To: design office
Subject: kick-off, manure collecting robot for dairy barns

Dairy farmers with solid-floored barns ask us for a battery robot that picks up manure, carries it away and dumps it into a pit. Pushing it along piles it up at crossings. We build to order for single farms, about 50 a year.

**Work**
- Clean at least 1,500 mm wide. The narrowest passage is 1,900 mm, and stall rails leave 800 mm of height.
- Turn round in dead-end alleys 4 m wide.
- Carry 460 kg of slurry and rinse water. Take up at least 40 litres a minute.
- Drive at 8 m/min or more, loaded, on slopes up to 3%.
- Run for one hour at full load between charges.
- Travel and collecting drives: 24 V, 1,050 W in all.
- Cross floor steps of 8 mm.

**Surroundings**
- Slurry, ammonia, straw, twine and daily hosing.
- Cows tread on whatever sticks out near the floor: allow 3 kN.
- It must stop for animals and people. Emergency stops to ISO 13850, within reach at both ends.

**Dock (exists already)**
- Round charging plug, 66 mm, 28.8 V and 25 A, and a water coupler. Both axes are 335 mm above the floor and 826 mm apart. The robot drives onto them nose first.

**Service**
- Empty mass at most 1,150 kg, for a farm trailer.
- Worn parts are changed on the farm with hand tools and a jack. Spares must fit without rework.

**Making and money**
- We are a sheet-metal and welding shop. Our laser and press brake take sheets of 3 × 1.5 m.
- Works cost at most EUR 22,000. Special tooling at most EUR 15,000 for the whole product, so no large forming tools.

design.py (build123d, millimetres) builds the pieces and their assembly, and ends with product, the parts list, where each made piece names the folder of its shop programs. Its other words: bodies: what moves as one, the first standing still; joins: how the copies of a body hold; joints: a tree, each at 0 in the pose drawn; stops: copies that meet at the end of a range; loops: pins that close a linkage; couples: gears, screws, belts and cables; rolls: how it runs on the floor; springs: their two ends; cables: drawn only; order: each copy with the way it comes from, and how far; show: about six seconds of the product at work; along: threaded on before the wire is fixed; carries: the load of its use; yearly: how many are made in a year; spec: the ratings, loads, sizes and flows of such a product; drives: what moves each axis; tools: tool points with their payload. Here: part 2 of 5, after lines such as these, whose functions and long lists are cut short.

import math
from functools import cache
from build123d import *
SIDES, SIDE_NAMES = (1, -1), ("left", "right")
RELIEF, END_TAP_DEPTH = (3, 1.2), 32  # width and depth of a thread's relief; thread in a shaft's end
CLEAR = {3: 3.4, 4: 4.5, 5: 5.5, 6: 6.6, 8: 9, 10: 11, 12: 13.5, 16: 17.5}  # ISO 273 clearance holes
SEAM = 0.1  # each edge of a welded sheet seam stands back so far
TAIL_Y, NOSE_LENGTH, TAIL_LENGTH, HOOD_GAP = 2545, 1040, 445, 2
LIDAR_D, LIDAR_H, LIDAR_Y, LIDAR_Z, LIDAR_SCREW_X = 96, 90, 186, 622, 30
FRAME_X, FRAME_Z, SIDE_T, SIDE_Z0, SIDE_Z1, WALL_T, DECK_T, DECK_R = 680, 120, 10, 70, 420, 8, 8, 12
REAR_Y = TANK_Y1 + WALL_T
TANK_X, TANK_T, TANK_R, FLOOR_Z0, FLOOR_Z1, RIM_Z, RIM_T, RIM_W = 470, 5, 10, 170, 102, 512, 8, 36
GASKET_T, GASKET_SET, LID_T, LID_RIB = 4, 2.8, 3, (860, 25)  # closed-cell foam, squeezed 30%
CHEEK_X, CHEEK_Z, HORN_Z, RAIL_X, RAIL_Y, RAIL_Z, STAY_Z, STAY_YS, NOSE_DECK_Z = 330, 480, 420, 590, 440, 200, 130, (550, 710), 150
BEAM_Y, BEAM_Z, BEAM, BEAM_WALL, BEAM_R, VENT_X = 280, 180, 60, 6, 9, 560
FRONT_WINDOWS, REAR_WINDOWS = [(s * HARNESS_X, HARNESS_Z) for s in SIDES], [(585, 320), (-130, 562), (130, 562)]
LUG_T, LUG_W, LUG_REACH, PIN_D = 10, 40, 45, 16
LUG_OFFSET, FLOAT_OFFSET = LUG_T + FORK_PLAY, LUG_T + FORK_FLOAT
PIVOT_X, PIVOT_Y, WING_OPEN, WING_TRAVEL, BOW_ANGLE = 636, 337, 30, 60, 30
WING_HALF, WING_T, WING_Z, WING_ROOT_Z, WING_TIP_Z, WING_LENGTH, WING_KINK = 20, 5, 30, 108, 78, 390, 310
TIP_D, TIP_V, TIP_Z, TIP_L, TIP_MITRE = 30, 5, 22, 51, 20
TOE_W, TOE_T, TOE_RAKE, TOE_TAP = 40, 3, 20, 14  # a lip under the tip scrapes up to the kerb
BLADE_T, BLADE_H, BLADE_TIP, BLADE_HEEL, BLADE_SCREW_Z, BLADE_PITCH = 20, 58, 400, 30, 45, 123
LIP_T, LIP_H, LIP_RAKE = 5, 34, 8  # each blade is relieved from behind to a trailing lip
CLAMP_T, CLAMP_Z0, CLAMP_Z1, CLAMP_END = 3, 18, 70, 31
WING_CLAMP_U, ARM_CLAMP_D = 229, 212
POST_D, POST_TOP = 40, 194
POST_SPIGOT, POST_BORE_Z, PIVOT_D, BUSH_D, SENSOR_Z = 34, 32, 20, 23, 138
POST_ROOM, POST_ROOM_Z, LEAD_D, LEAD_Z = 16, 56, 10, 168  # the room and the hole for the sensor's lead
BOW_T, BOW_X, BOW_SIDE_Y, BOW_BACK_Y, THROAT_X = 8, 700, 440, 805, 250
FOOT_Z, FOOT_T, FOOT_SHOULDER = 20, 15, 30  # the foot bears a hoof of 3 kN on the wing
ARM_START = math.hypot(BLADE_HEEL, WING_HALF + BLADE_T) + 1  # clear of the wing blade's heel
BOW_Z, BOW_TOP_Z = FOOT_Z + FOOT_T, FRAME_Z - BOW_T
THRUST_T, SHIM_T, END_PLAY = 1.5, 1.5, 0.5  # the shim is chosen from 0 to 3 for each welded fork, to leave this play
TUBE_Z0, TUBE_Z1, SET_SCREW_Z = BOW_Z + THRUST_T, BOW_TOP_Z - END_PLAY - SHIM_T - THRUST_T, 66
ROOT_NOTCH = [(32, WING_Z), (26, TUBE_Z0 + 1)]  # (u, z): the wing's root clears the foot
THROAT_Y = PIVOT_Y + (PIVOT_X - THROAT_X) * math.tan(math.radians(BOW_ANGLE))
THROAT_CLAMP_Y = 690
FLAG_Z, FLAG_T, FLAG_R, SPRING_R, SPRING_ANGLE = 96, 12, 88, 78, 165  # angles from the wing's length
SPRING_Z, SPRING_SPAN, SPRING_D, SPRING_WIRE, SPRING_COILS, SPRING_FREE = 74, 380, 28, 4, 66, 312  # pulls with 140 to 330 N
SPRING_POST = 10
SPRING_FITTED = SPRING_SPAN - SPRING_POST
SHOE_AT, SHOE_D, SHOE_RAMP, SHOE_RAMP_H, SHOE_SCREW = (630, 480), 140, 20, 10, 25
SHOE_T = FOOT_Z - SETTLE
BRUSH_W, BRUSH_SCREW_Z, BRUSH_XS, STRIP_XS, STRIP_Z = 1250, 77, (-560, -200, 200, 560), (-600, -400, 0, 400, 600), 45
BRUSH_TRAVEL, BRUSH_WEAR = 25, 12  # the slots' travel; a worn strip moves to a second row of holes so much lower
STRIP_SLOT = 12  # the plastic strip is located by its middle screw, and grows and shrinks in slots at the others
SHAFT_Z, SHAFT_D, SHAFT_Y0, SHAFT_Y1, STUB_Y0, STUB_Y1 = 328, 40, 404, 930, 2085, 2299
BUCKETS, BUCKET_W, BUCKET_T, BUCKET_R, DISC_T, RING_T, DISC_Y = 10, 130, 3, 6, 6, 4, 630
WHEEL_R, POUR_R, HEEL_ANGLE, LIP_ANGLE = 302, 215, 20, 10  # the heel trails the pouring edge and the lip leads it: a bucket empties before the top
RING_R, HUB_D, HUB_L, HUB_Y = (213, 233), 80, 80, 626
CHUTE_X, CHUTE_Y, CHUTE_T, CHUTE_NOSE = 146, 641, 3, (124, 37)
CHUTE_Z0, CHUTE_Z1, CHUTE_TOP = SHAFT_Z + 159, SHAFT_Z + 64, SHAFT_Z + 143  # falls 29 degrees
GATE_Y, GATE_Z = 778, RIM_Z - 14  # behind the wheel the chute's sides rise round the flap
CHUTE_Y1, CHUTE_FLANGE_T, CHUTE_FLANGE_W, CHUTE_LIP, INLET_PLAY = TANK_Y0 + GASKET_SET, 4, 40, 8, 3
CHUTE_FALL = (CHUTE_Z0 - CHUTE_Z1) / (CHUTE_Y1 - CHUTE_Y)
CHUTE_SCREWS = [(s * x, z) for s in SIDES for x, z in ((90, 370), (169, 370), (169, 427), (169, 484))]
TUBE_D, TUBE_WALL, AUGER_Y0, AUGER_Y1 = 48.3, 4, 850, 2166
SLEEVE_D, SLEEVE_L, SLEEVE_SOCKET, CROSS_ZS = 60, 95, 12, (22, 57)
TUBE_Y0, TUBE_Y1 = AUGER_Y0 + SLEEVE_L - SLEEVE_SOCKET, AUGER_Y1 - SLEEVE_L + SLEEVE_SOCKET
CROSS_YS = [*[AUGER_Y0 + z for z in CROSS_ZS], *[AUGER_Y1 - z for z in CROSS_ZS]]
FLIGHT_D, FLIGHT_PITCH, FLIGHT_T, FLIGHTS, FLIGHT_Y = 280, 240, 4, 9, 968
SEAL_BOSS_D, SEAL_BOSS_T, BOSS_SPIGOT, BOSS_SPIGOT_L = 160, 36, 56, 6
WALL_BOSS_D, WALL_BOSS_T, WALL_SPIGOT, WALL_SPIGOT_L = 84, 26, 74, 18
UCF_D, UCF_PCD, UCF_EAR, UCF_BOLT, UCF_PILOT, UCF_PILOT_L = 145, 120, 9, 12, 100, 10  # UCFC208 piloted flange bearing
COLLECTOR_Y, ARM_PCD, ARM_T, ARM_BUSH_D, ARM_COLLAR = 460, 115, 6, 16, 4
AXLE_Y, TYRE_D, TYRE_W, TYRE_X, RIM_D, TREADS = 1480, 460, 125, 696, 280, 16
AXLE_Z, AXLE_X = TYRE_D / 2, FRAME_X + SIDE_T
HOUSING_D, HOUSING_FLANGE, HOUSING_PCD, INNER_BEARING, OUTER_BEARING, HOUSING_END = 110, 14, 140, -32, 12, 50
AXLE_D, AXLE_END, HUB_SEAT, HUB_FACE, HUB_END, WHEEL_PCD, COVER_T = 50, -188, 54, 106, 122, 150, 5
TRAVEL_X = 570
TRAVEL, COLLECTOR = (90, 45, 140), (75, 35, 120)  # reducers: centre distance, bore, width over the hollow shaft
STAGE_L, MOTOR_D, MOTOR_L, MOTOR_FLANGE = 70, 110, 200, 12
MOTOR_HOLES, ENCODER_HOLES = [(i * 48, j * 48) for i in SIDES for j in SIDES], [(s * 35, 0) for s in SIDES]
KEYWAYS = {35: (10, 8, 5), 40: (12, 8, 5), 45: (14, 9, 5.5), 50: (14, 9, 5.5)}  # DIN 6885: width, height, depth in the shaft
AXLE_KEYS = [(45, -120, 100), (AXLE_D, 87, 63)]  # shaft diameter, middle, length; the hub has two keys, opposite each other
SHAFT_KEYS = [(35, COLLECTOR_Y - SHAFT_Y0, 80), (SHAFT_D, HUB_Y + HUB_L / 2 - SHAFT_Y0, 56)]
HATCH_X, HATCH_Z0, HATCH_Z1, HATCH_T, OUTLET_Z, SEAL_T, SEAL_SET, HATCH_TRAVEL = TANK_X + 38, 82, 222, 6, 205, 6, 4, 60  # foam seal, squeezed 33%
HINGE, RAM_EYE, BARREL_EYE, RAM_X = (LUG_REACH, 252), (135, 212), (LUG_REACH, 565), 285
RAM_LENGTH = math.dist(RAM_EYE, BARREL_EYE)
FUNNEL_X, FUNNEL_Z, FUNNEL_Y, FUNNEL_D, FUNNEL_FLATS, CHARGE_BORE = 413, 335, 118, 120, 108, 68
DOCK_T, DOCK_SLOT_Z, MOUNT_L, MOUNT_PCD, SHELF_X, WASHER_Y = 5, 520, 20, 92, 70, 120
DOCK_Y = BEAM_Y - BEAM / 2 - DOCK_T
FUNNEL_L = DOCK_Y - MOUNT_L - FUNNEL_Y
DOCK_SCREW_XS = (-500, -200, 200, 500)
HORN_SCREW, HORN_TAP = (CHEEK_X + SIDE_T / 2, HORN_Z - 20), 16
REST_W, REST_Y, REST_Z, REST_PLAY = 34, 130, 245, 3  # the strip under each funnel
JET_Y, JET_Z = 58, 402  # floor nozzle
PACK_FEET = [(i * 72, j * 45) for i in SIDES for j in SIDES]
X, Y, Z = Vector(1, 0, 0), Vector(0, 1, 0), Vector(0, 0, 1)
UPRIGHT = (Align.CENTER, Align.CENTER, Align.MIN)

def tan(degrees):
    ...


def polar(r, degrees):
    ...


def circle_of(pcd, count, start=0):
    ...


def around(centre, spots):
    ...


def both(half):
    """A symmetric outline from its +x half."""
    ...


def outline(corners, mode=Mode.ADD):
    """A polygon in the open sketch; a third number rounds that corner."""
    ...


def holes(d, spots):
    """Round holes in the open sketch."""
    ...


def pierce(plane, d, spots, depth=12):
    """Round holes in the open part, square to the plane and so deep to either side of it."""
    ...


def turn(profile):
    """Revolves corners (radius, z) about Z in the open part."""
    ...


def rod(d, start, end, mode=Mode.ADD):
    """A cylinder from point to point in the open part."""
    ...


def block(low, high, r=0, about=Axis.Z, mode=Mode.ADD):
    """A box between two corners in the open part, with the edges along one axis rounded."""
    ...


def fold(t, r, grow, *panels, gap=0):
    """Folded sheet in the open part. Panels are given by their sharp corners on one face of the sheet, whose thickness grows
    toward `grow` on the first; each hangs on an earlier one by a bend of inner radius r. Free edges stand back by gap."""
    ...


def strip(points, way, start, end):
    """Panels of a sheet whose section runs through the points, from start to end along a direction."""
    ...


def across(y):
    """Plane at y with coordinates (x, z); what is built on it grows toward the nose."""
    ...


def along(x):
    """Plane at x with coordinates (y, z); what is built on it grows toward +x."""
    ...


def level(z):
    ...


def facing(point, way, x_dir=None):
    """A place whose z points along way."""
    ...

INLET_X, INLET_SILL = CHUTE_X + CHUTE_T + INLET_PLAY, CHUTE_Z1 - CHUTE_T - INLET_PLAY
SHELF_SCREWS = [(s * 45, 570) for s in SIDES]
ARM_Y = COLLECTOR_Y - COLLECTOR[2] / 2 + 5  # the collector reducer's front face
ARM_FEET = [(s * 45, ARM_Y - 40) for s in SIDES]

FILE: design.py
def inlet_frame(t, x, sill):
    """A U round the tank's inlet; its foot arches over the wall boss."""
    wide, foot, top = CHUTE_X + CHUTE_FLANGE_W, CHUTE_Z1 - CHUTE_FLANGE_W, GATE_Z + 2
    with BuildPart() as frame:
        with BuildSketch():
            outline(both([(22, SHAFT_Z + WALL_SPIGOT / 2 + 4), (44, foot), (wide, foot, 10), (wide, top, 10), (x, top), (x, sill, 2 * CHUTE_T)]))
            holes(CLEAR[8], CHUTE_SCREWS)
        extrude(amount=t)
    return frame.part


def make_chute_flange():
    underside = CHUTE_Z1 - CHUTE_FALL * CHUTE_FLANGE_T - CHUTE_T * math.hypot(1, CHUTE_FALL)
    return inlet_frame(CHUTE_FLANGE_T, CHUTE_X + CHUTE_T + SEAM / 2, underside)


def make_chute_gasket():
    return inlet_frame(GASKET_T, INLET_X, INLET_SILL)


# ---------------------------------------------------------------- bow, wings and brush
def wing_place(side):
    """At the pivot on the floor, x along the wing; the slurry lies toward -side * y."""
    return Location((side * PIVOT_X, PIVOT_Y, 0), (0, 0, side * WING_OPEN - 90))


def on_wing(side, u, v, z=0):
    return (wing_place(side) * Pos(u, -side * v, z)).position


def on_arm(side, d, v=0, z=0):
    """A point d from the pivot along the bow's arm, v in front of its face."""
    c, s = polar(1, BOW_ANGLE)
    return Vector(side * (PIVOT_X - d * c - v * s), PIVOT_Y + d * s - v * c, z)


def on_flag(side, r, angle, z=0):
    u, back = polar(r, angle)
    return on_wing(side, u, -back, z)


def spring_ends(side):
    hook = on_flag(side, SPRING_R, SPRING_ANGLE, SPRING_Z)
    return hook, hook + on_arm(side, SPRING_SPAN) - on_arm(side, 0)


def blade_seats(side):
    """Middles of the three blade clamps of a side, on the steel, facing the slurry: wing, arm, throat."""
    z = BLADE_SCREW_Z
    points = [on_wing(side, WING_CLAMP_U, WING_HALF, z), on_arm(side, ARM_CLAMP_D, 0, z), Vector(side * THROAT_X, THROAT_CLAMP_Y, z)]
    ways = [on_wing(side, 0, 1) - on_wing(side, 0, 0), on_arm(side, 0, 1) - on_arm(side, 0), X * -side]
    return [Plane(p, x_dir=Z.cross(n), z_dir=n) for p, n in zip(points, ways)]


def clamp_holes(count):
    return [((k - (count - 1) / 2) * BLADE_PITCH, 0) for k in range(count)]


BACK_SEAT = Plane((0, BOW_BACK_Y, BLADE_SCREW_Z), x_dir=X, z_dir=-Y)


def make_bow_top():
    land, anchor = 6, spring_ends(1)[1]
    near = on_arm(1, 0, land)
    half = [(THROAT_X - land, BOW_BACK_Y - land, 5), (THROAT_X - land, THROAT_Y - land / 2, 15), (near.X, near.Y), (PIVOT_X + 24, PIVOT_Y - 8),
            (BOW_X + land, BOW_SIDE_Y + 8, 20), (BOW_X + land, BOW_BACK_Y + SIDE_T, 5)]
    with BuildPart() as top:
        with BuildSketch():
            outline(both(half))
            with Locations(*[(s * PIVOT_X, PIVOT_Y) for s in SIDES]):
                Circle(POST_D / 2 + 7)
                Circle(POST_SPIGOT / 2 + 0.15, mode=Mode.SUBTRACT)
            holes(SPRING_POST, [(s * anchor.X, anchor.Y) for s in SIDES])
            holes(20, both(around(SHOE_AT, SHOE_HOLES)))  # for the shoes' screws and their key
        extrude(amount=BOW_T)
    return top.part


def arm_path(side):
    return [on_arm(side, ARM_START), (side * THROAT_X, THROAT_Y, 0), (side * THROAT_X, BOW_BACK_Y, 0)]


def bow_arm(side):
    with BuildPart() as arm:
        fold(BOW_T, 12, Y, *strip(arm_path(side), Z, BOW_Z, BOW_TOP_Z))
        for seat, count in zip(blade_seats(side)[1:], (3, 2)):
            pierce(seat, 8, clamp_holes(count))
    return arm.part


def make_left_bow_arm():
    return bow_arm(1)


def make_right_bow_arm():
    return bow_arm(-1)


def make_bow_back():
    with BuildPart() as back:
        with BuildSketch():
            outline(both([(BOW_X, BOW_Z), (BOW_X, BOW_TOP_Z)]))
            holes(8, around((0, BLADE_SCREW_Z), clamp_holes(3)) + [(x, BRUSH_SCREW_Z) for x in BRUSH_XS])
        extrude(amount=SIDE_T)
    return back.part


def make_bow_side():
    with BuildPart() as plate:
        with BuildSketch():
            outline([(BOW_SIDE_Y + 8, BOW_Z), (BOW_BACK_Y, BOW_Z), (BOW_BACK_Y, BOW_TOP_Z), (BOW_SIDE_Y + 8, BOW_TOP_Z)])
            with Locations((BOW_SIDE_Y + 110, 80)):
                RectangleRounded(110, 22, 5, mode=Mode.SUBTRACT)
        extrude(amount=SIDE_T)
    return plate.part


SHOE_HOLES = [(0, s * SHOE_SCREW) for s in SIDES]


def make_bow_foot():
    """The notch beside the pivot takes the wing blade's heel; a broad shoulder leads the eye's load round it to the bow's side."""
    near, deep = WING_HALF - 2, -BLADE_HEEL - 6
    notch = [(*tuple(on_arm(1, d, v))[:2], *r) for d, v, *r in ((200, 0), (ARM_START, 0), (ARM_START, deep, 12), (near, deep, 8), (near, 0))]
    with BuildPart() as foot:
        with BuildSketch():
            outline([*notch, (PIVOT_X + 12, PIVOT_Y - 14), (BOW_X, PIVOT_Y + FOOT_SHOULDER, 40), (BOW_X, 580, 10), (560, 580, 30)])
            with Locations((PIVOT_X, PIVOT_Y)):
                Circle(WING_HALF - 1)
                Circle(BUSH_D / 2, mode=Mode.SUBTRACT)
            holes(CLEAR[10], around(SHOE_AT, SHOE_HOLES))
        extrude(amount=FOOT_T)
    return foot.part


def make_wear_shoe():
    """Ramped all round, since it slides sideways in a turn. It is screwed from above, and changed when 4 mm have worn off."""
    r = SHOE_D / 2
    with BuildPart() as shoe:
        turn([(0, 0), (r - SHOE_RAMP_H / tan(SHOE_RAMP), 0), (r, SHOE_RAMP_H), (r, SHOE_T), (0, SHOE_T)])
        pierce(Plane.XY, 10, SHOE_HOLES, SHOE_T)
    return shoe.part


def wing_top(u):
    """Height of the underside of the wing's top."""
    return WING_ROOT_Z - WING_T - (WING_ROOT_Z - WING_TIP_Z) * (u - WING_HALF) / (WING_LENGTH - WING_HALF)


def wing_beam(side):
    """Front and sloping top of a wing. Tongues of the front reach the pivot tube and the tip bar."""
    v, root, tip = WING_HALF - WING_T, WING_HALF + 0.1, WING_LENGTH - 0.5
    near, far = math.sqrt(WING_HALF ** 2 - v ** 2) + 0.1, WING_LENGTH + TIP_D / 2 - math.sqrt(TIP_D ** 2 / 4 - (v - TIP_V) ** 2) - 0.1
    front = [(near, ROOT_NOTCH[1][1]), *ROOT_NOTCH[::-1], (far, WING_Z), (far, wing_top(tip) - 12), (tip, wing_top(tip) - 12), (tip, wing_top(tip)),
             (root, wing_top(root)), (root, wing_top(root) - 12), (near, wing_top(root) - 12)]
    top = [(root, v), (tip, v), (tip, TIP_V - 12), (WING_KINK, -WING_HALF), (root, -WING_HALF)]
    face = Plane((0, -side * WING_HALF, 0), x_dir=X, z_dir=-Y)
    with BuildPart() as beam:
        fold(WING_T, WING_T, Y * -side, [(u, -side * v, z) for u, z in front], [(u, -side * w, wing_top(u)) for u, w in top])
        pierce(face, CLEAR[8], around((WING_CLAMP_U, BLADE_SCREW_Z), clamp_holes(3)), WING_T + 1)
        pierce(face, 14, [(52, 68)], WING_T + 1)  # vent for galvanising
        pierce(Plane((WING_KINK - 10, side * 4, wing_top(WING_KINK - 10)), z_dir=(wing_top(0) - wing_top(1), 0, 1)), 10, [(0, 0)], WING_T + 1)  # vent
    return beam.part


def make_left_wing_beam():
    return wing_beam(1)


def make_right_wing_beam():
    return wing_beam(-1)


def wing_back(side):
    v = WING_HALF - WING_T - 1
    plan = [(math.sqrt(WING_HALF ** 2 - v ** 2) + 0.1, v), (WING_KINK, v), (WING_LENGTH + 1.1, 6 - TIP_V)]
    posts = [[(u, side * w, WING_Z), (u, side * w, wing_top(u) - 0.2)] for u, w in plan]
    root = [(u, side * v, z) for u, z in (*ROOT_NOTCH, (plan[0][0], ROOT_NOTCH[1][1]))]
    with BuildPart() as back:
        fold(WING_T, WING_T, Y * side, [*root, posts[0][1], *posts[1][::-1]], posts[1] + posts[2][::-1])
    return back.part


def make_left_wing_back():
    return wing_back(1)


def make_right_wing_back():
    return wing_back(-1)


def make_wing_tip():
    with BuildPart() as tip:
        Cylinder(TIP_D / 2, WING_TIP_Z, align=UPRIGHT)
        split(bisect_by=Plane((0, 0, TIP_L), z_dir=(tan(TIP_MITRE), 0, 1)), keep=Keep.BOTTOM)
        pierce(Plane.XY, 6, [(0, 0)], TOE_TAP)
    return tip.part


def make_wing_toe():
    front = -TIP_D / 2 - 2
    with BuildPart() as toe:
        fold(TOE_T, TOE_T, -Z, *strip([(0, TIP_D / 2, 0), (0, front, 0), (0, front + TIP_Z * tan(TOE_RAKE), -TIP_Z)], X, -TOE_W / 2, TOE_W / 2))
        pierce(Plane.XY, CLEAR[6], [(0, 0)], TOE_T + 1)
    return toe.part


def make_pivot_tube():
    r, bore, length = WING_HALF, PIVOT_D / 2, TUBE_Z1 - TUBE_Z0
    with BuildPart() as tube:
        turn([(bore + 0.5, 0), (r - 0.5, 0), (r, 0.5), (r, length - 0.5), (r - 0.5, length), (bore + 0.5, length), (bore, length - 0.5), (bore, 0.5)])
        rod(8, (0, 0, SET_SCREW_Z - TUBE_Z0), (-r, 0, SET_SCREW_Z - TUBE_Z0), Mode.SUBTRACT)
    return tube.part


PIVOT_PIN_L, PIVOT_PIN_D, MAGNET_D, MAGNET_T, MAGNET_EDGE = SENSOR_Z - 11 - FOOT_Z, PIVOT_D - 0.08, 10, 3, 0.2
SPOT_D, SPOT_R = 8.5, 6  # the set screw's seat in the pin, and the radius at which the drill's point ends


def make_pivot_pin():
    """Turns with the wing, and hangs on the set screw in its drilled seat; its top holds the sensor's magnet."""
    r = PIVOT_PIN_D / 2
    with BuildPart() as spot:
        turn([(0, SPOT_R), (SPOT_D / 2, SPOT_R + SPOT_D / 2 / tan(59)), (SPOT_D / 2, PIVOT_D), (0, PIVOT_D)])
    with BuildPart() as pin:
        turn([(0, 0), (r - 1, 0), (r, 1), (r, PIVOT_PIN_L - 1), (r - 1, PIVOT_PIN_L), (0, PIVOT_PIN_L)])
        pierce(level(PIVOT_PIN_L), MAGNET_D + 0.1, [(0, 0)], MAGNET_T)
        add(facing((0, 0, SET_SCREW_Z - FOOT_Z), -X) * spot.part, mode=Mode.SUBTRACT)
    return pin.part


def make_magnet():
    """Its poles lie across its diameter, so its field turns with the wing under the sensor."""
    with BuildPart() as magnet:
        Cylinder(MAGNET_D / 2, MAGNET_T, align=UPRIGHT)
        chamfer(magnet.edges().filter_by(GeomType.CIRCLE), MAGNET_EDGE)
    return magnet.part


def make_wing_flag():
    """The end of the bow's arm stands in its notch: one flank stops the wing open, the other shut. The spring's post screws into it."""
    arm, root, play = 270 - BOW_ANGLE - WING_OPEN, ARM_START - 5, 0.04
    open_flank = around(polar(BOW_T + play, arm - 90), [polar(FLAG_R + 4, arm), polar(root, arm)])
    shut_flank = around(polar(play, arm + WING_TRAVEL + 90), [polar(root, arm + WING_TRAVEL), polar(FLAG_R, arm + WING_TRAVEL)])
    with BuildPart() as flag:
        with BuildSketch():
            outline([(0, 0), polar(WING_HALF + 8, 80), (*polar(SPRING_R + 22, SPRING_ANGLE - 10), 14), (*open_flank[0], 3), open_flank[1],
                     shut_flank[0], (*shut_flank[1], 3), (16, -FLAG_R, 8), (34, -46, 12), polar(WING_HALF + 8, 310)])
            holes(2 * WING_HALF + 0.3, [(0, 0)])
            holes(SPRING_POST, [polar(SPRING_R, SPRING_ANGLE)])
        extrude(amount=FLAG_T / 2, both=True)
    return flag.part


PLUG_SEAT = 5.5  # radius of the flat under the dome's screw
POST_FLAT_Z = POST_TOP - FRAME_Z - POST_D / 2 + math.sqrt(POST_D ** 2 / 4 - PLUG_SEAT ** 2)


def make_wing_post():
    """Welded into the bow's top. The sensor goes in from below, its bare lead first, and is clamped by a set screw;
    with the dome's screw out, a drift pushes sensor and bush out again."""
    r, bore, spigot, top, room = POST_D / 2, BUSH_D / 2, POST_SPIGOT / 2, POST_TOP - FRAME_Z, POST_ROOM / 2
    with BuildPart() as post:
        with BuildSketch(Plane.XZ):
            with BuildLine():
                Polyline((PLUG_SEAT, POST_FLAT_Z), (3, POST_FLAT_Z), (3, POST_ROOM_Z), (room, POST_ROOM_Z), (room, POST_BORE_Z), (bore, POST_BORE_Z),
                         (bore, -BOW_T + 0.5), (bore + 0.5, -BOW_T), (spigot - 1, -BOW_T), (spigot, -BOW_T + 1), (spigot, 0), (r + 4, 0), (r + 4, 3),
                         (r, 5), (r, top - r))
                RadiusArc((r, top - r), (PLUG_SEAT, POST_FLAT_Z), -r)
            make_face()
        revolve(axis=Axis.Z)
        for d, z in ((LEAD_D, LEAD_Z), (5, SENSOR_Z)):
            rod(d, (0, 0, z - FRAME_Z), (POST_D, 0, z - FRAME_Z), Mode.SUBTRACT)
    return post.part


def ring(bore, d, length):
    """A plain bought ring: bush, washer or spacer."""
    with BuildPart() as part:
        Cylinder(d / 2, length, align=UPRIGHT)
        Hole(bore / 2)
    return part.part


def puck(d, length):
    with BuildPart() as part:
        Cylinder(d / 2, length, align=UPRIGHT)
    return part.part


def make_flanged_bush():
    with BuildPart() as bush:
        turn([(PIVOT_D / 2, -FOOT_T), (BUSH_D / 2, -FOOT_T), (BUSH_D / 2, 0), (15, 0), (15, THRUST_T), (PIVOT_D / 2, THRUST_T)])
    return bush.part


def make_wing_spring():
    return ring(SPRING_D - 2 * SPRING_WIRE, SPRING_D, SPRING_FITTED)


# A blade lies on its seat, x along it, y up from the screws, z out of the steel. Its ends are (x, mitre), as on the left side.
BLADE_SECTION = [(h - BLADE_SCREW_Z, z) for h, z in (
    (BLADE_H, 0), (BLADE_H, BLADE_T), (LIP_RAKE + 1, BLADE_T), (0, BLADE_T - LIP_RAKE), (0, BLADE_T - LIP_RAKE - LIP_T - 1),
    (LIP_RAKE + 3, BLADE_T - LIP_T), (LIP_H - 3, BLADE_T - LIP_T), (LIP_H, BLADE_T - LIP_T - 3), (LIP_H, 0))]
ARM_LENGTH, BLADE_GAP, CORNER_MITRE = (PIVOT_X - THROAT_X) / math.cos(math.radians(BOW_ANGLE)), 0.2, (90 - BOW_ANGLE) / 2
BLADES = {  # screws, inner end, outer end
    "wing": (3, (-BLADE_HEEL - WING_CLAMP_U, 0), (BLADE_TIP - WING_CLAMP_U, 0)),  # its heel swings in behind the bow's blade as the wing closes
    "bow": (3, (ARM_CLAMP_D - ARM_LENGTH + BLADE_GAP, -CORNER_MITRE), (ARM_CLAMP_D - ARM_START, 0)),
    "side": (2, (THROAT_CLAMP_Y - BOW_BACK_Y + BLADE_GAP, 45), (THROAT_CLAMP_Y - THROAT_Y - BLADE_GAP, CORNER_MITRE)),
    "throat": (3, (BLADE_GAP - THROAT_X, 45), (THROAT_X - BLADE_GAP, -45))}


def blade_ends(kind, side):
    return sorted((side * x, side * mitre) for x, mitre in BLADES[kind][1:])


def blade(kind, side=1):
    """A length of lip profile. Its slots let it down by 8 mm as it wears, and let it out with the screws only slackened."""
    (x0, m0), (x1, m1) = blade_ends(kind, side)
    with BuildPart() as rubber:
        with BuildSketch(Plane.YZ):
            outline(BLADE_SECTION)
        extrude(amount=BLADE_TIP, both=True)
        with BuildSketch(Plane.XZ):
            outline([(x0, 0), (x1, 0), (x1 + BLADE_T * tan(m1), BLADE_T), (x0 + BLADE_T * tan(m0), BLADE_T)])
        extrude(amount=BLADE_H, both=True, mode=Mode.INTERSECT)
        with BuildSketch():
            with Locations(*around((0, BLADE_H / 2), clamp_holes(BLADES[kind][0]))):
                SlotCenterToCenter(BLADE_H, CLEAR[8], rotation=90)
        extrude(amount=BLADE_T, mode=Mode.SUBTRACT)
    return rubber.part


def make_left_wing_blade():
    return blade("wing", 1)


def make_right_wing_blade():
    return blade("wing", -1)


def make_left_bow_blade():
    return blade("bow", 1)


def make_right_bow_blade():
    return blade("bow", -1)


def make_left_side_blade():
    return blade("side", 1)


def make_right_side_blade():
    return blade("side", -1)


def make_throat_blade():
    return blade("throat")


def clamp(count):
    """An angle on the blade's face; its top flange covers the blade."""
    half, low, high = (count - 1) * BLADE_PITCH / 2 + CLAMP_END, CLAMP_Z0 - BLADE_SCREW_Z, CLAMP_Z1 - CLAMP_T - BLADE_SCREW_Z
    with BuildPart() as angle:
        fold(CLAMP_T, CLAMP_T, Z, *strip([(0, low, 0), (0, high, 0), (0, high, 1 - BLADE_T)], X, -half, half))
        fillet(angle.edges().filter_by(Axis.Z).group_by(Axis.Y)[0], 5)
        pierce(Plane.XY, CLEAR[8], clamp_holes(count))
    return angle.part


def make_blade_clamp():
    return clamp(3)


def make_short_clamp():
    return clamp(2)


HOLDER_T, HOLDER_Z = 6, 19


def make_brush_holder():
    with BuildPart() as holder:
        with BuildSketch():
            outline(both([(BRUSH_W / 2, HOLDER_Z, 5), (BRUSH_W / 2, BRUSH_SCREW_Z + 14, 5)]))
            with Locations(*[(x, BRUSH_SCREW_Z - BRUSH_TRAVEL / 2) for x in BRUSH_XS]):
                SlotOverall(BRUSH_TRAVEL + 8.1, CLEAR[8], rotation=90, mode=Mode.SUBTRACT)
            holes(6, [(x, STRIP_Z - 7 - drop) for x in STRIP_XS for drop in (0, BRUSH_WEAR)])
        extrude(amount=HOLDER_T)
    return holder.part


def make_brush():
    # a bought strip brush: an h-profile, with its bristles as one body
    with BuildPart() as brush:
        with BuildSketch(Plane.YZ):
            outline([(0, STRIP_Z - 2), (0, 22), (2, 22), (-2, 0), (16, 0), (12, 22), (14, 22), (14, 31), (3, 31), (3, STRIP_Z - 2)])
        extrude(amount=BRUSH_W / 2, both=True)
        with BuildSketch(across(0)):
            with Locations((0, STRIP_Z - 7)):
                Circle(CLEAR[6] / 2)
            with Locations(*[(x, STRIP_Z - 7) for x in STRIP_XS if x]):
                SlotOverall(STRIP_SLOT, CLEAR[6])
        extrude(amount=4, both=True, mode=Mode.SUBTRACT)
    return brush.part


# ---------------------------------------------------------------- bucket wheel and auger
def cut_keyseat(d, middle, length, side=1):
    """DIN 6885 keyseat on the +y (or -y) side of a shaft along Z."""
    width, _, depth = KEYWAYS[d]
    with BuildSketch(Plane((0, side * (d / 2 - depth), middle), x_dir=Z, z_dir=Y * side)) as seat:
        SlotOverall(length, width)
    extrude(seat.sketch, amount=depth + 1, mode=Mode.SUBTRACT)


def keyway_top(d):
    return d / 2 + KEYWAYS[d][1] - KEYWAYS[d][2] + 0.3


def cut_keyway(d, z0, z1, twin=False):
    """DIN 6885 keyway on the +y side of a bore along Z, and its twin opposite."""
    block((-KEYWAYS[d][0] / 2, -keyway_top(d) * twin, z0), (KEYWAYS[d][0] / 2, keyway_top(d), z1), mode=Mode.SUBTRACT)


def make_key(d, middle, length):
    width, height, depth = KEYWAYS[d]
    with BuildPart() as key:
        with BuildSketch(Plane((0, d / 2 - depth, middle), x_dir=Z, z_dir=Y)):
            SlotOverall(length, width)
        extrude(amount=height)
    return key.part


def on_wheel(r, lead):
    """A point of the lowest bucket, so many degrees ahead of its pouring edge."""
    return polar(r, -90 - lead)


def make_bucket():
    """A V: the sloping inner wall, and the creased outer wall that ends in the lip."""
    section = [on_wheel(POUR_R - 1, -0.5), on_wheel(WHEEL_R + 1, -HEEL_ANGLE - 0.5), on_wheel(WHEEL_R, (LIP_ANGLE - HEEL_ANGLE) / 2), on_wheel(WHEEL_R, LIP_ANGLE)]
    with BuildPart() as bucket:
        fold(BUCKET_T, BUCKET_R, -Y, *strip([(x, y, 0) for x, y in section], Z, 0, BUCKET_W))
    return bucket.part


def bucket_sides():
    """A round plate in the open sketch, with a lobe that closes each bucket. The slurry runs in between the lobes."""
    lobe = [(POUR_R + 3, -5), (WHEEL_R + 2, -HEEL_ANGLE - 2), (WHEEL_R + 2, (LIP_ANGLE - HEEL_ANGLE) / 2), (WHEEL_R + 2, LIP_ANGLE + 1), (POUR_R + 3, 3)]
    Circle(RING_R[1])
    with PolarLocations(0, BUCKETS):
        outline([(*on_wheel(*p), 4) for p in lobe])


def make_bucket_disc():
    with BuildPart() as disc:
        with BuildSketch():
            bucket_sides()
            holes(HUB_D + 0.4, [(0, 0)])
            holes(90, circle_of(250, 5, 90))
        extrude(amount=DISC_T)
    return disc.part


def make_bucket_ring():
    with BuildPart() as plate:
        with BuildSketch():
            bucket_sides()
            holes(2 * RING_R[0], [(0, 0)])
        extrude(amount=RING_T)
    return plate.part


HUB_SCREW_Z = 55


def make_bucket_hub():
    r, bore = HUB_D / 2, SHAFT_D / 2
    with BuildPart() as hub:
        turn([(bore + 1, 0), (r - 1, 0), (r, 1), (r, HUB_L - 1), (r - 1, HUB_L), (bore + 1, HUB_L), (bore, HUB_L - 1), (bore, 1)])
        cut_keyway(SHAFT_D, 0, HUB_L)
        rod(10, (0, 0, HUB_SCREW_Z), (0, r, HUB_SCREW_Z), Mode.SUBTRACT)
    return hub.part


FIT, HUB_FIT, PRESS = 0.04, 0.08, 0.03  # play of a keyed seat and of the wheel's hub, taken off the shaft; grip on a bearing's cup, which lies on a shoulder
CROSS_D, SPIGOT_D = 12.5, SHAFT_D - HUB_FIT  # the auger's cross bolts, and the shaft's end in its sleeve


def make_collector_shaft():
    seat, r, step, length = (COLLECTOR[1] - FIT) / 2, (SHAFT_D - FIT) / 2, COLLECTOR_Y + COLLECTOR[2] / 2 - SHAFT_Y0, SHAFT_Y1 - SHAFT_Y0
    spigot, tail = SPIGOT_D / 2, AUGER_Y0 - SHAFT_Y0 - 4
    with BuildPart() as shaft:
        turn([(0, 0), (seat - 1, 0), (seat, 1), (seat, step), (r - 0.5, step), (r, step + 0.5), (r, tail - 1),
              (spigot, tail), (spigot, length - 2), (spigot - 1, length), (0, length)])
        pierce(Plane.XY, 12, [(0, 0)], END_TAP_DEPTH)
        for key in SHAFT_KEYS:
            cut_keyseat(*key)
        pierce(Plane.YZ, CROSS_D, [(0, y - SHAFT_Y0) for y in CROSS_YS[:2]], SHAFT_D)
    return shaft.part


def make_auger_stub():
    r, length = (SHAFT_D - FIT) / 2, STUB_Y1 - STUB_Y0
    with BuildPart() as stub:
        turn([(0, 0), (r - 1, 0), (r, 2), (r, length - 2), (r - 1, length), (0, length)])
        pierce(Plane.YZ, CROSS_D, [(0, y - STUB_Y0) for y in CROSS_YS[2:]], SHAFT_D)
    return stub.part


def make_auger_tube():
    with BuildPart() as tube:
        Cylinder(TUBE_D / 2, TUBE_Y1 - TUBE_Y0, align=UPRIGHT)
        Hole(TUBE_D / 2 - TUBE_WALL)
    return tube.part


def make_auger_sleeve():
    """Welded on each end of the tube, and bored to fit the shaft."""
    r, bore, socket, floor = SLEEVE_D / 2, SHAFT_D / 2, TUBE_D / 2 + 0.2, SLEEVE_L - SLEEVE_SOCKET
    with BuildPart() as sleeve:
        turn([(bore + 1, 0), (r - 1, 0), (r, 1), (r, SLEEVE_L - 1), (r - 1, SLEEVE_L), (socket + 0.5, SLEEVE_L), (socket, SLEEVE_L - 0.5), (socket, floor),
              (bore, floor), (bore, 1)])
        pierce(Plane.YZ, CROSS_D, [(0, z) for z in CROSS_ZS], SLEEVE_D)
    return sleeve.part


def helicoid(inner, outer, degrees):
    """The auger's right-handed screw face, symmetric about +x."""
    rise = FLIGHT_PITCH * degrees / 360
    return Face.make_surface_from_array_of_points(
        [[(*polar(r, degrees * k / 24), rise * k / 24) for r in (inner + (outer - inner) * j / 4 for j in range(5))] for k in range(-12, 13)], tol=0.002)


def make_auger_flight():
    """Half a turn, pressed from a flat half ring."""
    with BuildPart() as flight:
        thicken(helicoid(TUBE_D / 2 + 0.05, FLIGHT_D / 2, 200), amount=FLIGHT_T / 2, both=True)
        split(bisect_by=along(SEAM / 2))
    return flight.part


SEAL_D, SEAL_W, SEAL_LIP, DRAIN_D, DRAIN_Z = 62, 12, 2, 6, 20
SEAL_TOP = SEAL_LIP + SEAL_W + 2
SEAL_SEAT = [(SEAL_D / 2 + 0.6, SEAL_TOP), (SEAL_D / 2, SEAL_TOP - 1.5), (SEAL_D / 2, SEAL_LIP), (25, SEAL_LIP), (25, -BOSS_SPIGOT_L),
             (BOSS_SPIGOT / 2 - 0.5, -BOSS_SPIGOT_L), (BOSS_SPIGOT / 2, 0.5 - BOSS_SPIGOT_L), (BOSS_SPIGOT / 2, 0)]  # lead-in, bore, shoulder, and the spigot in the wall

UCF_HOLES = circle_of(UCF_PCD, 4, 45)
WALL_BUSH_D, WALL_BUSH_L, WALL_BUSH_PLAY, WALL_SHOULDER, BUSH_SCREW_Z = 50, 25, 0.25, 3, 14
WALL_BUSH_Z = WALL_BOSS_T - WALL_SHOULDER - WALL_BUSH_L
WALL_SEAL_Z = WALL_BUSH_Z - 1


def make_seal_boss():
    """Welded all round to the rear wall or the carrier, which closes its tapped holes. The bearing's pilot and the seal's seat are one bore's steps, so the
    shaft runs true in the seal. What passes the seal runs out of the drain before it reaches the bearing."""
    r, t, pilot, floor = SEAL_BOSS_D / 2, SEAL_BOSS_T, UCF_PILOT / 2, SEAL_BOSS_T - UCF_PILOT_L - 0.5
    with BuildPart() as boss:
        turn([(r - 1, 0), (r, 1), (r, t - 1), (r - 1, t), (pilot + 0.5, t), (pilot, t - 0.5), (pilot, floor), (35, floor), (35, SEAL_TOP), *SEAL_SEAT])
        pierce(Plane.XY, UCF_BOLT, UCF_HOLES, t)
        rod(DRAIN_D, (0, -30, DRAIN_Z), (0, -r, DRAIN_Z), Mode.SUBTRACT)
    return boss.part


def make_wall_boss():
    """Welded all round to the tank's front wall. Bush and seal go in from the tank's side, so the bush is shut in between a shoulder and the seal."""
    r, t, spigot, end, seat, seal = WALL_BOSS_D / 2, WALL_BOSS_T, WALL_SPIGOT / 2, -WALL_SPIGOT_L, WALL_BUSH_D / 2, SEAL_D / 2
    bore, shoulder = SHAFT_D / 2 + 1.5, WALL_BOSS_T - WALL_SHOULDER
    with BuildPart() as boss:
        turn([(spigot - 1, end), (spigot, end + 1), (spigot, 0), (r, 0), (r, t - 1), (r - 1, t), (bore + 0.5, t), (bore, t - 0.5), (bore, shoulder), (seat, shoulder),
              (seat, WALL_SEAL_Z + 1), (seat + 0.5, WALL_SEAL_Z), (seal, WALL_SEAL_Z), (seal, end + 1.5), (seal + 0.6, end)])
        rod(6, (0, 0, BUSH_SCREW_Z), (r, 0, BUSH_SCREW_Z), Mode.SUBTRACT)
    return boss.part


def make_wall_bush():
    """The tip of a screw stands in its cross hole, and keeps it from turning when the cold has eased its press fit."""
    r, bore, length, z = WALL_BUSH_D / 2 + 0.04, (SHAFT_D + WALL_BUSH_PLAY) / 2, WALL_BUSH_L, BUSH_SCREW_Z - WALL_BUSH_Z
    with BuildPart() as bush:
        turn([(bore + 0.5, 0), (r - 0.5, 0), (r, 1), (r, length - 1), (r - 0.5, length), (bore + 0.5, length), (bore, length - 1), (bore, 1)])
        rod(CLEAR[6], (0, 0, z), (WALL_BUSH_D, 0, z), Mode.SUBTRACT)
    return bush.part


SHAFT_SEAL, SLEEVE_T, SLEEVE_GRIP = (SHAFT_D - FIT, SEAL_D, SEAL_W), 2, 0.1  # a cassette seal is (shaft, outside, width)


def seal_case(bore, d, width):
    """The standing part of a bought cassette seal: three lips, with grease between them, that run on the seal's own sleeve."""
    r, land, pitch = d / 2, bore / 2 + SLEEVE_T, (width - 5) / 2
    lips = [(land + out, 1 + k * pitch + up) for k in (2, 1, 0) for out, up in ((3, 1.5), (0, 1), (0, 0), (3, -1))]
    with BuildPart() as case:
        turn([(r, 0), (r, width), (r - 2, width), (r - 2, width - 2.5), *lips])
    return case.part


def seal_sleeve(bore, d, width):
    """Its turning part: a hardened stainless sleeve, rubber-lined and tight on the shaft, whose flange keeps grit and straw off the lips."""
    r, land, flange, top = (bore - SLEEVE_GRIP) / 2, bore / 2 + SLEEVE_T, d / 2 - 2.3, width - 0.5
    with BuildPart() as sleeve:
        turn([(r, 0.5), (land, 0.5), (land, top - 1.5), (flange, top - 1.5), (flange, top), (r, top)])
    return sleeve.part


def make_flange_bearing():
    with BuildPart() as housing:
        pilot = UCF_PILOT / 2 - 0.025
        turn([(0, -UCF_PILOT_L), (pilot - 1, -UCF_PILOT_L), (pilot, 1 - UCF_PILOT_L), (pilot, 0), (UCF_D / 2, 0), (UCF_D / 2, UCF_EAR), (46, UCF_EAR),
              (44, 26, 3), (0, 26)])
        pierce(Plane.XY, UCF_BOLT + 2, UCF_HOLES, UCF_EAR)
        rod(53.2, (0, 0, -UCF_PILOT_L), (0, 0, 30), Mode.SUBTRACT)
        rod(64.2, (0, 0, 3.9), (0, 0, 18.1), Mode.SUBTRACT)
        rod(7, (0, 40, 17), (0, 58, 17))  # grease nipple
    return housing.part


INSERT_SCREW_Z = 34


def make_bearing_insert():
    with BuildPart() as insert:
        turn([(SHAFT_D / 2, -8), (26.5, -8), (26.5, 4), (32, 4), (32, 18), (26.5, 18), (26.5, 41), (SHAFT_D / 2, 41)])
        rod(8, (0, 0, INSERT_SCREW_Z), (0, 30, INSERT_SCREW_Z), Mode.SUBTRACT)
    return insert.part


def make_arm_bush():
    """A bought rubber bush on a steel sleeve; one goes into the arm from each side, so the gearmotor follows its shaft."""
    r, top = ARM_BUSH_D / 2, ARM_COLLAR + ARM_T / 2
    with BuildPart() as bush:
        turn([(4.2, 0), (12, 0), (12, ARM_COLLAR), (r, ARM_COLLAR), (r, top), (4.2, top)])
    return bush.part


def make_torque_arm():
    foot = NOSE_DECK_Z + DECK_T + ARM_COLLAR
    web = [(x, ARM_Y, z) for x, z in both([(70, foot), (70, SHAFT_Z + 40), (45, SHAFT_Z + 65)])]
    with BuildPart() as arm:
        fold(ARM_T, 8, -Y, web, *strip([(0, ARM_Y, foot), (0, ARM_Y - 58, foot)], X, -70, 70))
        pierce(across(ARM_Y), 70, [(0, SHAFT_Z)])
        pierce(across(ARM_Y), CLEAR[8], around((0, SHAFT_Z), circle_of(ARM_PCD, 4, 45)))
        pierce(level(foot), ARM_BUSH_D, ARM_FEET)
    return arm.part


# ---------------------------------------------------------------- gearmotors: output along Z, worm and motor along +X
def motor_x(size):
    """Where the motor's flange lies."""
    return size[0] + 14 + STAGE_L


def reducer_housing(size, flange):
    """Worm box with the planetary stage on its input; flange: the side of the output flange, or 0."""
    a, bore, width = size
    half, hub = a + 10, width / 2 - 5
    with BuildPart() as housing:
        block((-half, -half, 15 - width / 2), (half, a + 45, width / 2 - 15), 25)
        rod(2 * a - 15, (0, 0, -hub), (0, 0, hub))
        rod(96, (half, a, 0), (motor_x(size) - 10, a, 0))
        block((motor_x(size) - MOTOR_FLANGE, a - 58, -58), (motor_x(size), a + 58, 58), 10, Axis.X)
        pierce(along(motor_x(size)), 6, around((a, 0), MOTOR_HOLES), MOTOR_FLANGE)
        if flange:
            face = flange * (FRAME_X - TRAVEL_X)
            rod(170, (0, 0, flange * hub), (0, 0, face))
            rod(HOUSING_D + 0.2, (0, 0, flange * hub), (0, 0, face), Mode.SUBTRACT)
            pierce(level(face), 12, circle_of(HOUSING_PCD, 6, 30), 22)
        else:
            pierce(level(hub), 8, circle_of(ARM_PCD, 4, 45), 16)
        rod(bore + 25.2, (0, 0, -width), (0, 0, width), Mode.SUBTRACT)
        rod(2 * a - 16, (0, 0, -15.2), (0, 0, 15.2), Mode.SUBTRACT)
        rod(36, (-35.1, a, 0), (35.1, a, 0), Mode.SUBTRACT)
        rod(20.2, (7 - half, a, 0), (motor_x(size), a, 0), Mode.SUBTRACT)
    return housing.part


def worm_wheel(size):
    a, bore, width = size
    with BuildPart() as wheel:
        Cylinder(bore / 2 + 12.5, width)
        Cylinder(a - 15.5, 30)
        Hole(bore / 2)
        cut_keyway(bore, -width, width)
    return wheel.part


def worm(size):
    # the worm and the planetary stage's carrier and sun are one shaft
    with BuildPart() as shaft:
        rod(20, (-size[0] - 2, 0, 0), (motor_x(size) - 1, 0, 0))
        rod(30, (-35, 0, 0), (35, 0, 0))
        rod(14, (motor_x(size) - 32, 0, 0), (motor_x(size), 0, 0), Mode.SUBTRACT)
        block((motor_x(size) - 32, 0, -2.5), (motor_x(size), 9.3, 2.5), mode=Mode.SUBTRACT)
    return shaft.part


def make_stator():
    """From its flange along +Z; the plug faces +y."""
    r = MOTOR_D / 2
    with BuildPart() as stator:
        with BuildSketch():
            RectangleRounded(116, 116, 10)
            holes(CLEAR[6], MOTOR_HOLES)
            holes(14.2, [(0, 0)])
        extrude(amount=MOTOR_FLANGE)
        turn([(7.1, MOTOR_FLANGE), (r, MOTOR_FLANGE), (r, MOTOR_L - 35), (r + 2, MOTOR_L - 35), (r + 2, MOTOR_L, 8), (7.1, MOTOR_L),
              (7.1, MOTOR_L - 20), (35, MOTOR_L - 20), (35, 20), (7.1, 20)])
        pierce(level(MOTOR_L), 4, ENCODER_HOLES, 10)
        block((-25, r - 8, 110), (25, r + 22, 160), 5, Axis.Y)
        rod(22, (0, r + 22, 135), (0, r + 36, 135))
    return stator.part


def make_rotor():
    with BuildPart() as rotor:
        turn([(0, -30), (7, -30), (7, 35), (34, 35), (34, 140), (18, 140), (18, 170), (7, 170), (7, MOTOR_L + 20), (0, MOTOR_L + 20)])
        block((-2.5, 5, -28), (2.5, 9, -4))  # its key
    return rotor.part


def make_motor_cap():
    """Covers the rear shaft end of the motor that has no encoder."""
    with BuildPart() as cap:
        turn([(10, 0), (41, 0), (41, 3), (13, 3), (13, 26, 3), (0, 26), (0, 23), (10, 23)])
        pierce(Plane.XY, CLEAR[4], ENCODER_HOLES)
    return cap.part


def make_encoder():
    with BuildPart() as encoder:
        turn([(7.1, 0), (41, 0), (41, 3), (29, 3), (29, 35, 3), (0, 35), (0, 22), (7.1, 22)])
        pierce(Plane.XY, CLEAR[4], ENCODER_HOLES)
        rod(14, (0, 25, 18), (0, 45, 18))  # M12 socket
    return encoder.part


# ---------------------------------------------------------------- wheels: along Z from the side plate's outer face
TAPER_D, TAPER_W, COLLAR_D, NUT_W = 80, 20, 60, 11  # 32010 bearings, KM10 nut
AXLE_SEAL = (COLLAR_D, TAPER_D, 16)
HOUSING_START = TRAVEL_X + TRAVEL[2] / 2 - AXLE_X


def make_axle_housing():
    r, seat, z0, z1 = HOUSING_D / 2, (TAPER_D - PRESS) / 2, HOUSING_START, HOUSING_END
    with BuildPart() as housing:
        turn([(seat + 1, z0), (r - 1, z0), (r, z0 + 1), (r, 0), (84, 0), (85, 1), (85, HOUSING_FLANGE - 1), (84, HOUSING_FLANGE), (r, HOUSING_FLANGE),
              (r, z1 - 1), (r - 1, z1), (seat + 0.6, z1), (seat, z1 - 1), (seat, OUTER_BEARING), (36, OUTER_BEARING), (36, INNER_BEARING + TAPER_W),
              (seat, INNER_BEARING + TAPER_W), (seat, z0 + 1)])
        pierce(Plane.XY, CLEAR[12], circle_of(HOUSING_PCD, 6), HOUSING_FLANGE)
    return housing.part


AXLE_THREAD = (HOUSING_START + 1, INNER_BEARING + 1)  # M50 x 1.5


def make_axle():
    r, seat, collar, end = AXLE_D / 2, (TRAVEL[1] - FIT) / 2, OUTER_BEARING + TAPER_W, HUB_END - 2
    hub, root, (t0, t1) = (AXLE_D - HUB_FIT) / 2, r - RELIEF[1], AXLE_THREAD
    with BuildPart() as axle:
        turn([(0, AXLE_END), (seat - 1, AXLE_END), (seat, AXLE_END + 1), (seat, t0), (r - 1, t0), (r, t0 + 1), (r, t1 - RELIEF[0]), (root, t1 - RELIEF[0]),
              (root, t1), (r, t1), (r, collar), (COLLAR_D / 2 - 1, collar), (COLLAR_D / 2, collar + 2), (COLLAR_D / 2, HUB_SEAT - 1), (COLLAR_D / 2 - 1, HUB_SEAT),
              (hub, HUB_SEAT), (hub, end - 1), (hub - 1, end), (0, end)])
        pierce(level(end), 16, [(0, 0)], END_TAP_DEPTH)
        for key in AXLE_KEYS:
            cut_keyseat(*key)
        cut_keyseat(*AXLE_KEYS[1], -1)
    return axle.part


def make_bearing_cup():
    """The cup's back lies at z = 0, toward the housing's shoulder."""
    with BuildPart() as cup:
        turn([(33.6, 0), (TAPER_D / 2, 0), (TAPER_D / 2, 15.5), (37.6, 15.5)])
    return cup.part


def make_bearing_cone():
    with BuildPart() as cone:
        turn([(AXLE_D / 2, 0), (33.5, 0), (37.5, 15.5), (31, TAPER_W), (AXLE_D / 2, TAPER_W)])
    return cone.part


def make_lock_nut():
    with BuildPart() as nut:
        turn([(AXLE_D / 2, 0), (30.5, 0), (35, 3), (35, NUT_W), (AXLE_D / 2, NUT_W)])
        with PolarLocations(35, 4):
            Box(5, 6, 2 * NUT_W, mode=Mode.SUBTRACT)
    return nut.part


HUB_LIP, HUB_FLANGE = HOUSING_END - 14, 16


def make_wheel_hub():
    """Its cup runs round the housing's nose, and keeps straw off the seal. With the six wheel bolts out, the rim turns on the
    hub's pilot behind the cover, and the robot can be towed."""
    bore, cup, lip, flange = AXLE_D / 2, HOUSING_D / 2 + 1, HUB_LIP, HUB_FACE - HUB_FLANGE
    with BuildPart() as hub:
        turn([(cup + 0.5, lip), (61, lip), (62, lip + 1), (62, flange), (87, flange), (88, flange + 1), (88, HUB_FACE - 1), (87, HUB_FACE), (45, HUB_FACE),
              (45, HUB_END - 1), (44, HUB_END), (bore + 1, HUB_END), (bore, HUB_END - 1), (bore, HUB_SEAT + 1), (bore + 1, HUB_SEAT), (cup, HUB_SEAT),
              (cup, lip + 0.5)])
        cut_keyway(AXLE_D, 0, HUB_END, twin=True)
        pierce(level(HUB_FACE), 12, circle_of(WHEEL_PCD, 6), HUB_FLANGE)
    return hub.part


TYRE_Z, RIM_DISC = TYRE_X - AXLE_X, 6


def make_wheel_rim():
    r = RIM_D / 2
    with BuildPart() as rim:
        turn([(45.15, HUB_FACE), (r - 8, HUB_FACE, 6), (r - 8, TYRE_Z), (r, TYRE_Z), (r, HUB_END - 0.5), (r - 8, HUB_END - 0.5),
              (r - 8, HUB_FACE + RIM_DISC), (45.15, HUB_FACE + RIM_DISC)])
        pierce(level(HUB_FACE), CLEAR[12], circle_of(WHEEL_PCD, 6), RIM_DISC)
    return rim.part


def make_tyre():
    r, half, step = TYRE_D / 2, TYRE_W / 2, math.pi * (TYRE_D - 20) / TREADS / 2
    with BuildPart() as groove:  # half a pitch of the zigzag, and its branch to the shoulder
        with BuildSketch(Plane((r - 11, 0, 0), x_dir=Y, z_dir=X)):
            for a, b in (((-step / 2, 11), (step / 2, -11)), ((-step / 2, 11), (-step + 6, 36)), ((-step + 6, 36), (-step + 10, half + 5))):
                SlotCenterPoint(((a[0] + b[0]) / 2, (a[1] + b[1]) / 2), b, 8)
        extrude(amount=15)
        block((r - 4, 6, 40), (r + 4, 9, half + 5))  # the sipe in a shoulder block
    side = [(RIM_D / 2, half), (r - 72, half), (r - 70, half - 2), (r - 48, half - 2), (r - 46, half), (r - 40, half), (r - 38, half - 2), (r, half - 5, 10)]  # bead and rib
    with BuildPart() as tyre:
        turn([*[(x, -z, *blend) for x, z, *blend in side], *side[::-1]])
        for k, grooves in enumerate((groove.part, mirror(groove.part, Plane.XY, mode=Mode.PRIVATE))):
            with PolarLocations(0, TREADS, (k + 0.5) * 180 / TREADS):
                add(grooves, mode=Mode.SUBTRACT)
    return tyre.part


def make_wheel_cover():
    with BuildPart() as cover:
        with BuildSketch():
            Circle(RIM_D / 2 - 1)
            holes(CLEAR[16], [(0, 0)])
        extrude(amount=COVER_T)
    return cover.part


# ---------------------------------------------------------------- hatch: y counts from the rear bulkhead
def make_hatch_plate():
    with BuildPart() as plate:
        fold(HATCH_T, 8, Y, *strip([(0, SEAL_SET, HATCH_Z1), (0, SEAL_SET, HATCH_Z0 - 8), (0, SEAL_SET + 45, HATCH_Z0 - 8)], X, -HATCH_X, HATCH_X))
    return plate.part


def make_hatch_seal():
    with BuildPart() as seal:
        with BuildSketch():
            outline(both([(TANK_X + 16, FLOOR_Z1 - 13, 5), (TANK_X + 16, HATCH_Z1 - 2, 5)]))
            outline(both([(TANK_X - 3, FLOOR_Z1 + 2, 8), (TANK_X - 3, OUTLET_Z - 2, 8)]), Mode.SUBTRACT)
        extrude(amount=SEAL_T)
    return seal.part


def make_hatch_arm():
    back = SEAL_SET + HATCH_T
    with BuildPart() as arm:
        with BuildSketch():
            outline([(back, HATCH_Z0 + 12), (back + 15, HATCH_Z0 + 12), (RAM_EYE[0] + 13, RAM_EYE[1] - 13), RAM_EYE, HINGE,
                     (HINGE[0] - 15, HINGE[1] + 8), (back, HATCH_Z1 - 5)])
            SlotCenterPoint(((HINGE[0] + RAM_EYE[0]) / 2, (HINGE[1] + RAM_EYE[1]) / 2), RAM_EYE, LUG_W)
            holes(PIN_D + 2, [HINGE, RAM_EYE])
        extrude(amount=LUG_T / 2, both=True)
    return arm.part


def clevis(eye, throat):
    """A fork in the open part, its pin along X at z = eye, its throat at z = throat."""
    wide, gap, way = LUG_OFFSET + LUG_T / 2, LUG_OFFSET - LUG_T / 2, math.copysign(1, throat - eye)
    rod(34, (-wide, 0, eye), (wide, 0, eye))
    block((-wide, -17, min(eye, throat + 10 * way)), (wide, 17, max(eye, throat + 10 * way)))
    block((-gap, -20, min(eye - 20 * way, throat)), (gap, 20, max(eye - 20 * way, throat)), mode=Mode.SUBTRACT)
    rod(PIN_D + 0.2, (-wide, 0, eye), (wide, 0, eye), Mode.SUBTRACT)


RAM_PORTS, PISTON_Z = (58, 192), 165


def make_cylinder_barrel():
    """Bore 32, stroke 100; G1/4 ports toward +y. The piston is at its end with the hatch shut: the rod's screwed clevis sets the seal's squeeze."""
    with BuildPart() as barrel:
        clevis(0, 30)
        turn([(0, 40), (21, 40), (21, 212), (10.05, 212), (10.05, PISTON_Z + 25.05), (16, PISTON_Z + 25.05), (16, PISTON_Z - 100), (0, PISTON_Z - 100)])
        for z in RAM_PORTS:
            rod(18, (0, 18, z), (0, 36, z))
    return barrel.part


def make_cylinder_rod():
    with BuildPart() as ram:
        clevis(RAM_LENGTH, RAM_LENGTH - 42)
        turn([(0, PISTON_Z), (15.95, PISTON_Z), (15.95, PISTON_Z + 25), (10, PISTON_Z + 25), (10, RAM_LENGTH - 52), (0, RAM_LENGTH - 52)])
    return ram.part


def make_hatch_switch():
    with BuildPart() as switch:
        turn([(0, -10), (6, -10), (6, 38), (5, 38), (5, 50), (0, 50)])
    return switch.part


PACK_PORTS, PACK_PORT_Y, PACK_PORT_Z, PACK_TOP = (-24, -8, 8, 24), 65, REAR_WINDOWS[0][1] - FRAME_Z - DECK_T, 380


def make_power_pack():
    """Upright: oil tank, valve block with relief and holding valves, motor with its starter."""
    with BuildPart() as pack:
        with BuildSketch():
            RectangleRounded(170, 120, 8)
            holes(CLEAR[8], PACK_FEET)
        extrude(amount=4)
        rod(130, (0, 0, 4), (0, 0, 155))
        block((-45, -45, 155), (45, 45, 225), 4)
        rod(114, (0, 0, 225), (0, 0, PACK_TOP))
        rod(44, (-72, 0, PACK_TOP - 70), (-72, 0, PACK_TOP - 15))  # starter
        rod(24, (-60, 0, 130), (-85, 0, 160))  # filler
        rod(40, (45, 0, PACK_PORT_Z), (85, 0, PACK_PORT_Z))  # valve coil
        for x in PACK_PORTS:
            rod(14, (x, 45, PACK_PORT_Z), (x, PACK_PORT_Y, PACK_PORT_Z))
    return pack.part


# ---------------------------------------------------------------- docking, water and supply
MOUNTS, MOUNT_TAP = circle_of(MOUNT_PCD, 3, 90), 16
JET_SCREWS = [(s * 16, JET_Z + 28) for s in SIDES]
REST_SCREWS = [(s * 9, REST_Z - 23) for s in SIDES]


def lidar_shelf_holes():
    """In the open part: the lidar's screws and plug, and its washer."""
    top = level(LIDAR_Z)
    pierce(top, CLEAR[6], [(s * LIDAR_SCREW_X, LIDAR_Y) for s in SIDES])
    pierce(top, 20, [(0, LIDAR_Y)])
    pierce(top, CLEAR[12], [(0, WASHER_Y)])


def make_dock_plate():
    """Carries both funnels and the floor nozzle; its neck is folded forward under the lidar."""
    z = LIDAR_Z - DOCK_T
    wall = [(x, DOCK_Y, h) for x, h in both([(565, BEAM_Z - 25), (565, 425), (SHELF_X + 130, 425), (SHELF_X, 500), (SHELF_X, z)])]
    with BuildPart() as plate:
        fold(DOCK_T, DOCK_T, Y, wall, *strip([(0, DOCK_Y, z), (0, WASHER_Y - 18, z)], X, -SHELF_X, SHELF_X))
        lidar_shelf_holes()
        face = across(DOCK_Y)
        pierce(face, CLEAR[6], [(x, BEAM_Z) for x in DOCK_SCREW_XS] + both([HORN_SCREW]))
        pierce(face, 5, JET_SCREWS + both(around((FUNNEL_X, 0), REST_SCREWS)))
        with BuildSketch(face):  # for the lidar's lead and two hoses
            with Locations((0, DOCK_SLOT_Z)):
                SlotOverall(80, 40)
        extrude(amount=-DOCK_T, mode=Mode.SUBTRACT)
        for side in SIDES:
            pierce(face, 64, [(side * FUNNEL_X, FUNNEL_Z)])
            pierce(face, CLEAR[6], around((side * FUNNEL_X, FUNNEL_Z), MOUNTS))
    return plate.part


def make_rear_shelf():
    """In the tail's own frame."""
    y, z = TAIL_Y - REAR_Y - DOCK_T, LIDAR_Z - DOCK_T
    with BuildPart() as shelf:
        fold(DOCK_T, DOCK_T, Y, *strip([(0, y, SHELF_SCREWS[0][1] - 25), (0, y, z), (0, WASHER_Y - 18, z)], X, -SHELF_X, SHELF_X))
        lidar_shelf_holes()
        pierce(across(y), CLEAR[8], SHELF_SCREWS)
    return shelf.part


JET_T = 3


def make_jet_bracket():
    with BuildPart() as bracket:
        fold(JET_T, JET_T, Z, *strip([(0, JET_Y - 18, JET_Z), (0, DOCK_Y, JET_Z), (0, DOCK_Y, JET_Z + 42)], X, -28, 28))
        pierce(level(JET_Z), CLEAR[12], [(0, JET_Y)])
        pierce(across(DOCK_Y), CLEAR[5], JET_SCREWS)
    return bracket.part


def make_funnel_rest():
    """Stops the funnel when the dock presses it down on its rubber mounts."""
    section = [(0, DOCK_Y, REST_Z - 33), (0, DOCK_Y, REST_Z), (0, REST_Y, REST_Z), (0, REST_Y, FUNNEL_Z - FUNNEL_D / 2 - REST_PLAY)]
    with BuildPart() as rest:
        fold(JET_T, JET_T, -Y, *strip(section, X, -REST_W / 2, REST_W / 2))
        pierce(across(DOCK_Y), CLEAR[5], REST_SCREWS)
    return rest.part


def make_nozzle():
    """Bulkhead fan nozzle, M12: it sprays from +z, the hose barb points to -z."""
    with BuildPart() as nozzle:
        turn([(1.5, -32), (4, -32), (4, -14), (6, -14), (6, 5), (4.5, 7), (4.5, 10), (6, 11), (6, 14), (4.5, 15), (4.5, 18), (6.5, 19), (6.5, 22),
              (4.5, 23), (7.5, 27), (7.5, 30), (1.5, 30)])
        with BuildSketch():
            RegularPolygon(8.5, 6, major_radius=False)
            holes(3, [(0, 0)])
        extrude(amount=4)
    return nozzle.part


INLET_Z, INLET_D, G_PITCH = 25, 20.96, 1.814  # the water funnel's floor and its G1/2 thread; the nipple ends 10 behind the throat


def make_water_funnel():
    """Its back lies at z = 0. The inlet valve screws in from the mouth (G1/2)."""
    r = FUNNEL_D / 2
    with BuildPart() as funnel:
        turn([(INLET_D / 2, 0), (r - 1, 0), (r, 1), (r, FUNNEL_L - 1), (r - 1, FUNNEL_L), (r - 3, FUNNEL_L), (17, FUNNEL_L - 45), (17, INLET_Z),
              (INLET_D / 2, INLET_Z)])
        pierce(Plane.XY, 6, MOUNTS, MOUNT_TAP)
    return funnel.part


def make_water_inlet():
    with BuildPart() as inlet:
        turn([(4, -62), (7, -62), (7, -44), (9, -44), (9, -20), (INLET_D / 2, -20), (INLET_D / 2, 0), (15, 0), (15, 8), (9, 8), (9, 22), (6, 27), (4, 27)])
    return inlet.part


CONTACT_X, CONTACT_T, FUNNEL_FLOOR, FLAT_DEPTH, CONTACT_SLEEVE = 20, 0.8, 14, 30, 10  # a brass sleeve carries each terminal's clamp through the floor
LEAF_W, LEAF_LEDGE_X, LEAF_FREE = 18, 36, 2  # a leaf is bent so many degrees further than it sits
LEAF_PATH = [(40, 0), (29.5, 50), (LEAF_LEDGE_X + CONTACT_T, 60), (LEAF_LEDGE_X + CONTACT_T, 70)]  # (radius, height) of its root, crest, knee and tip
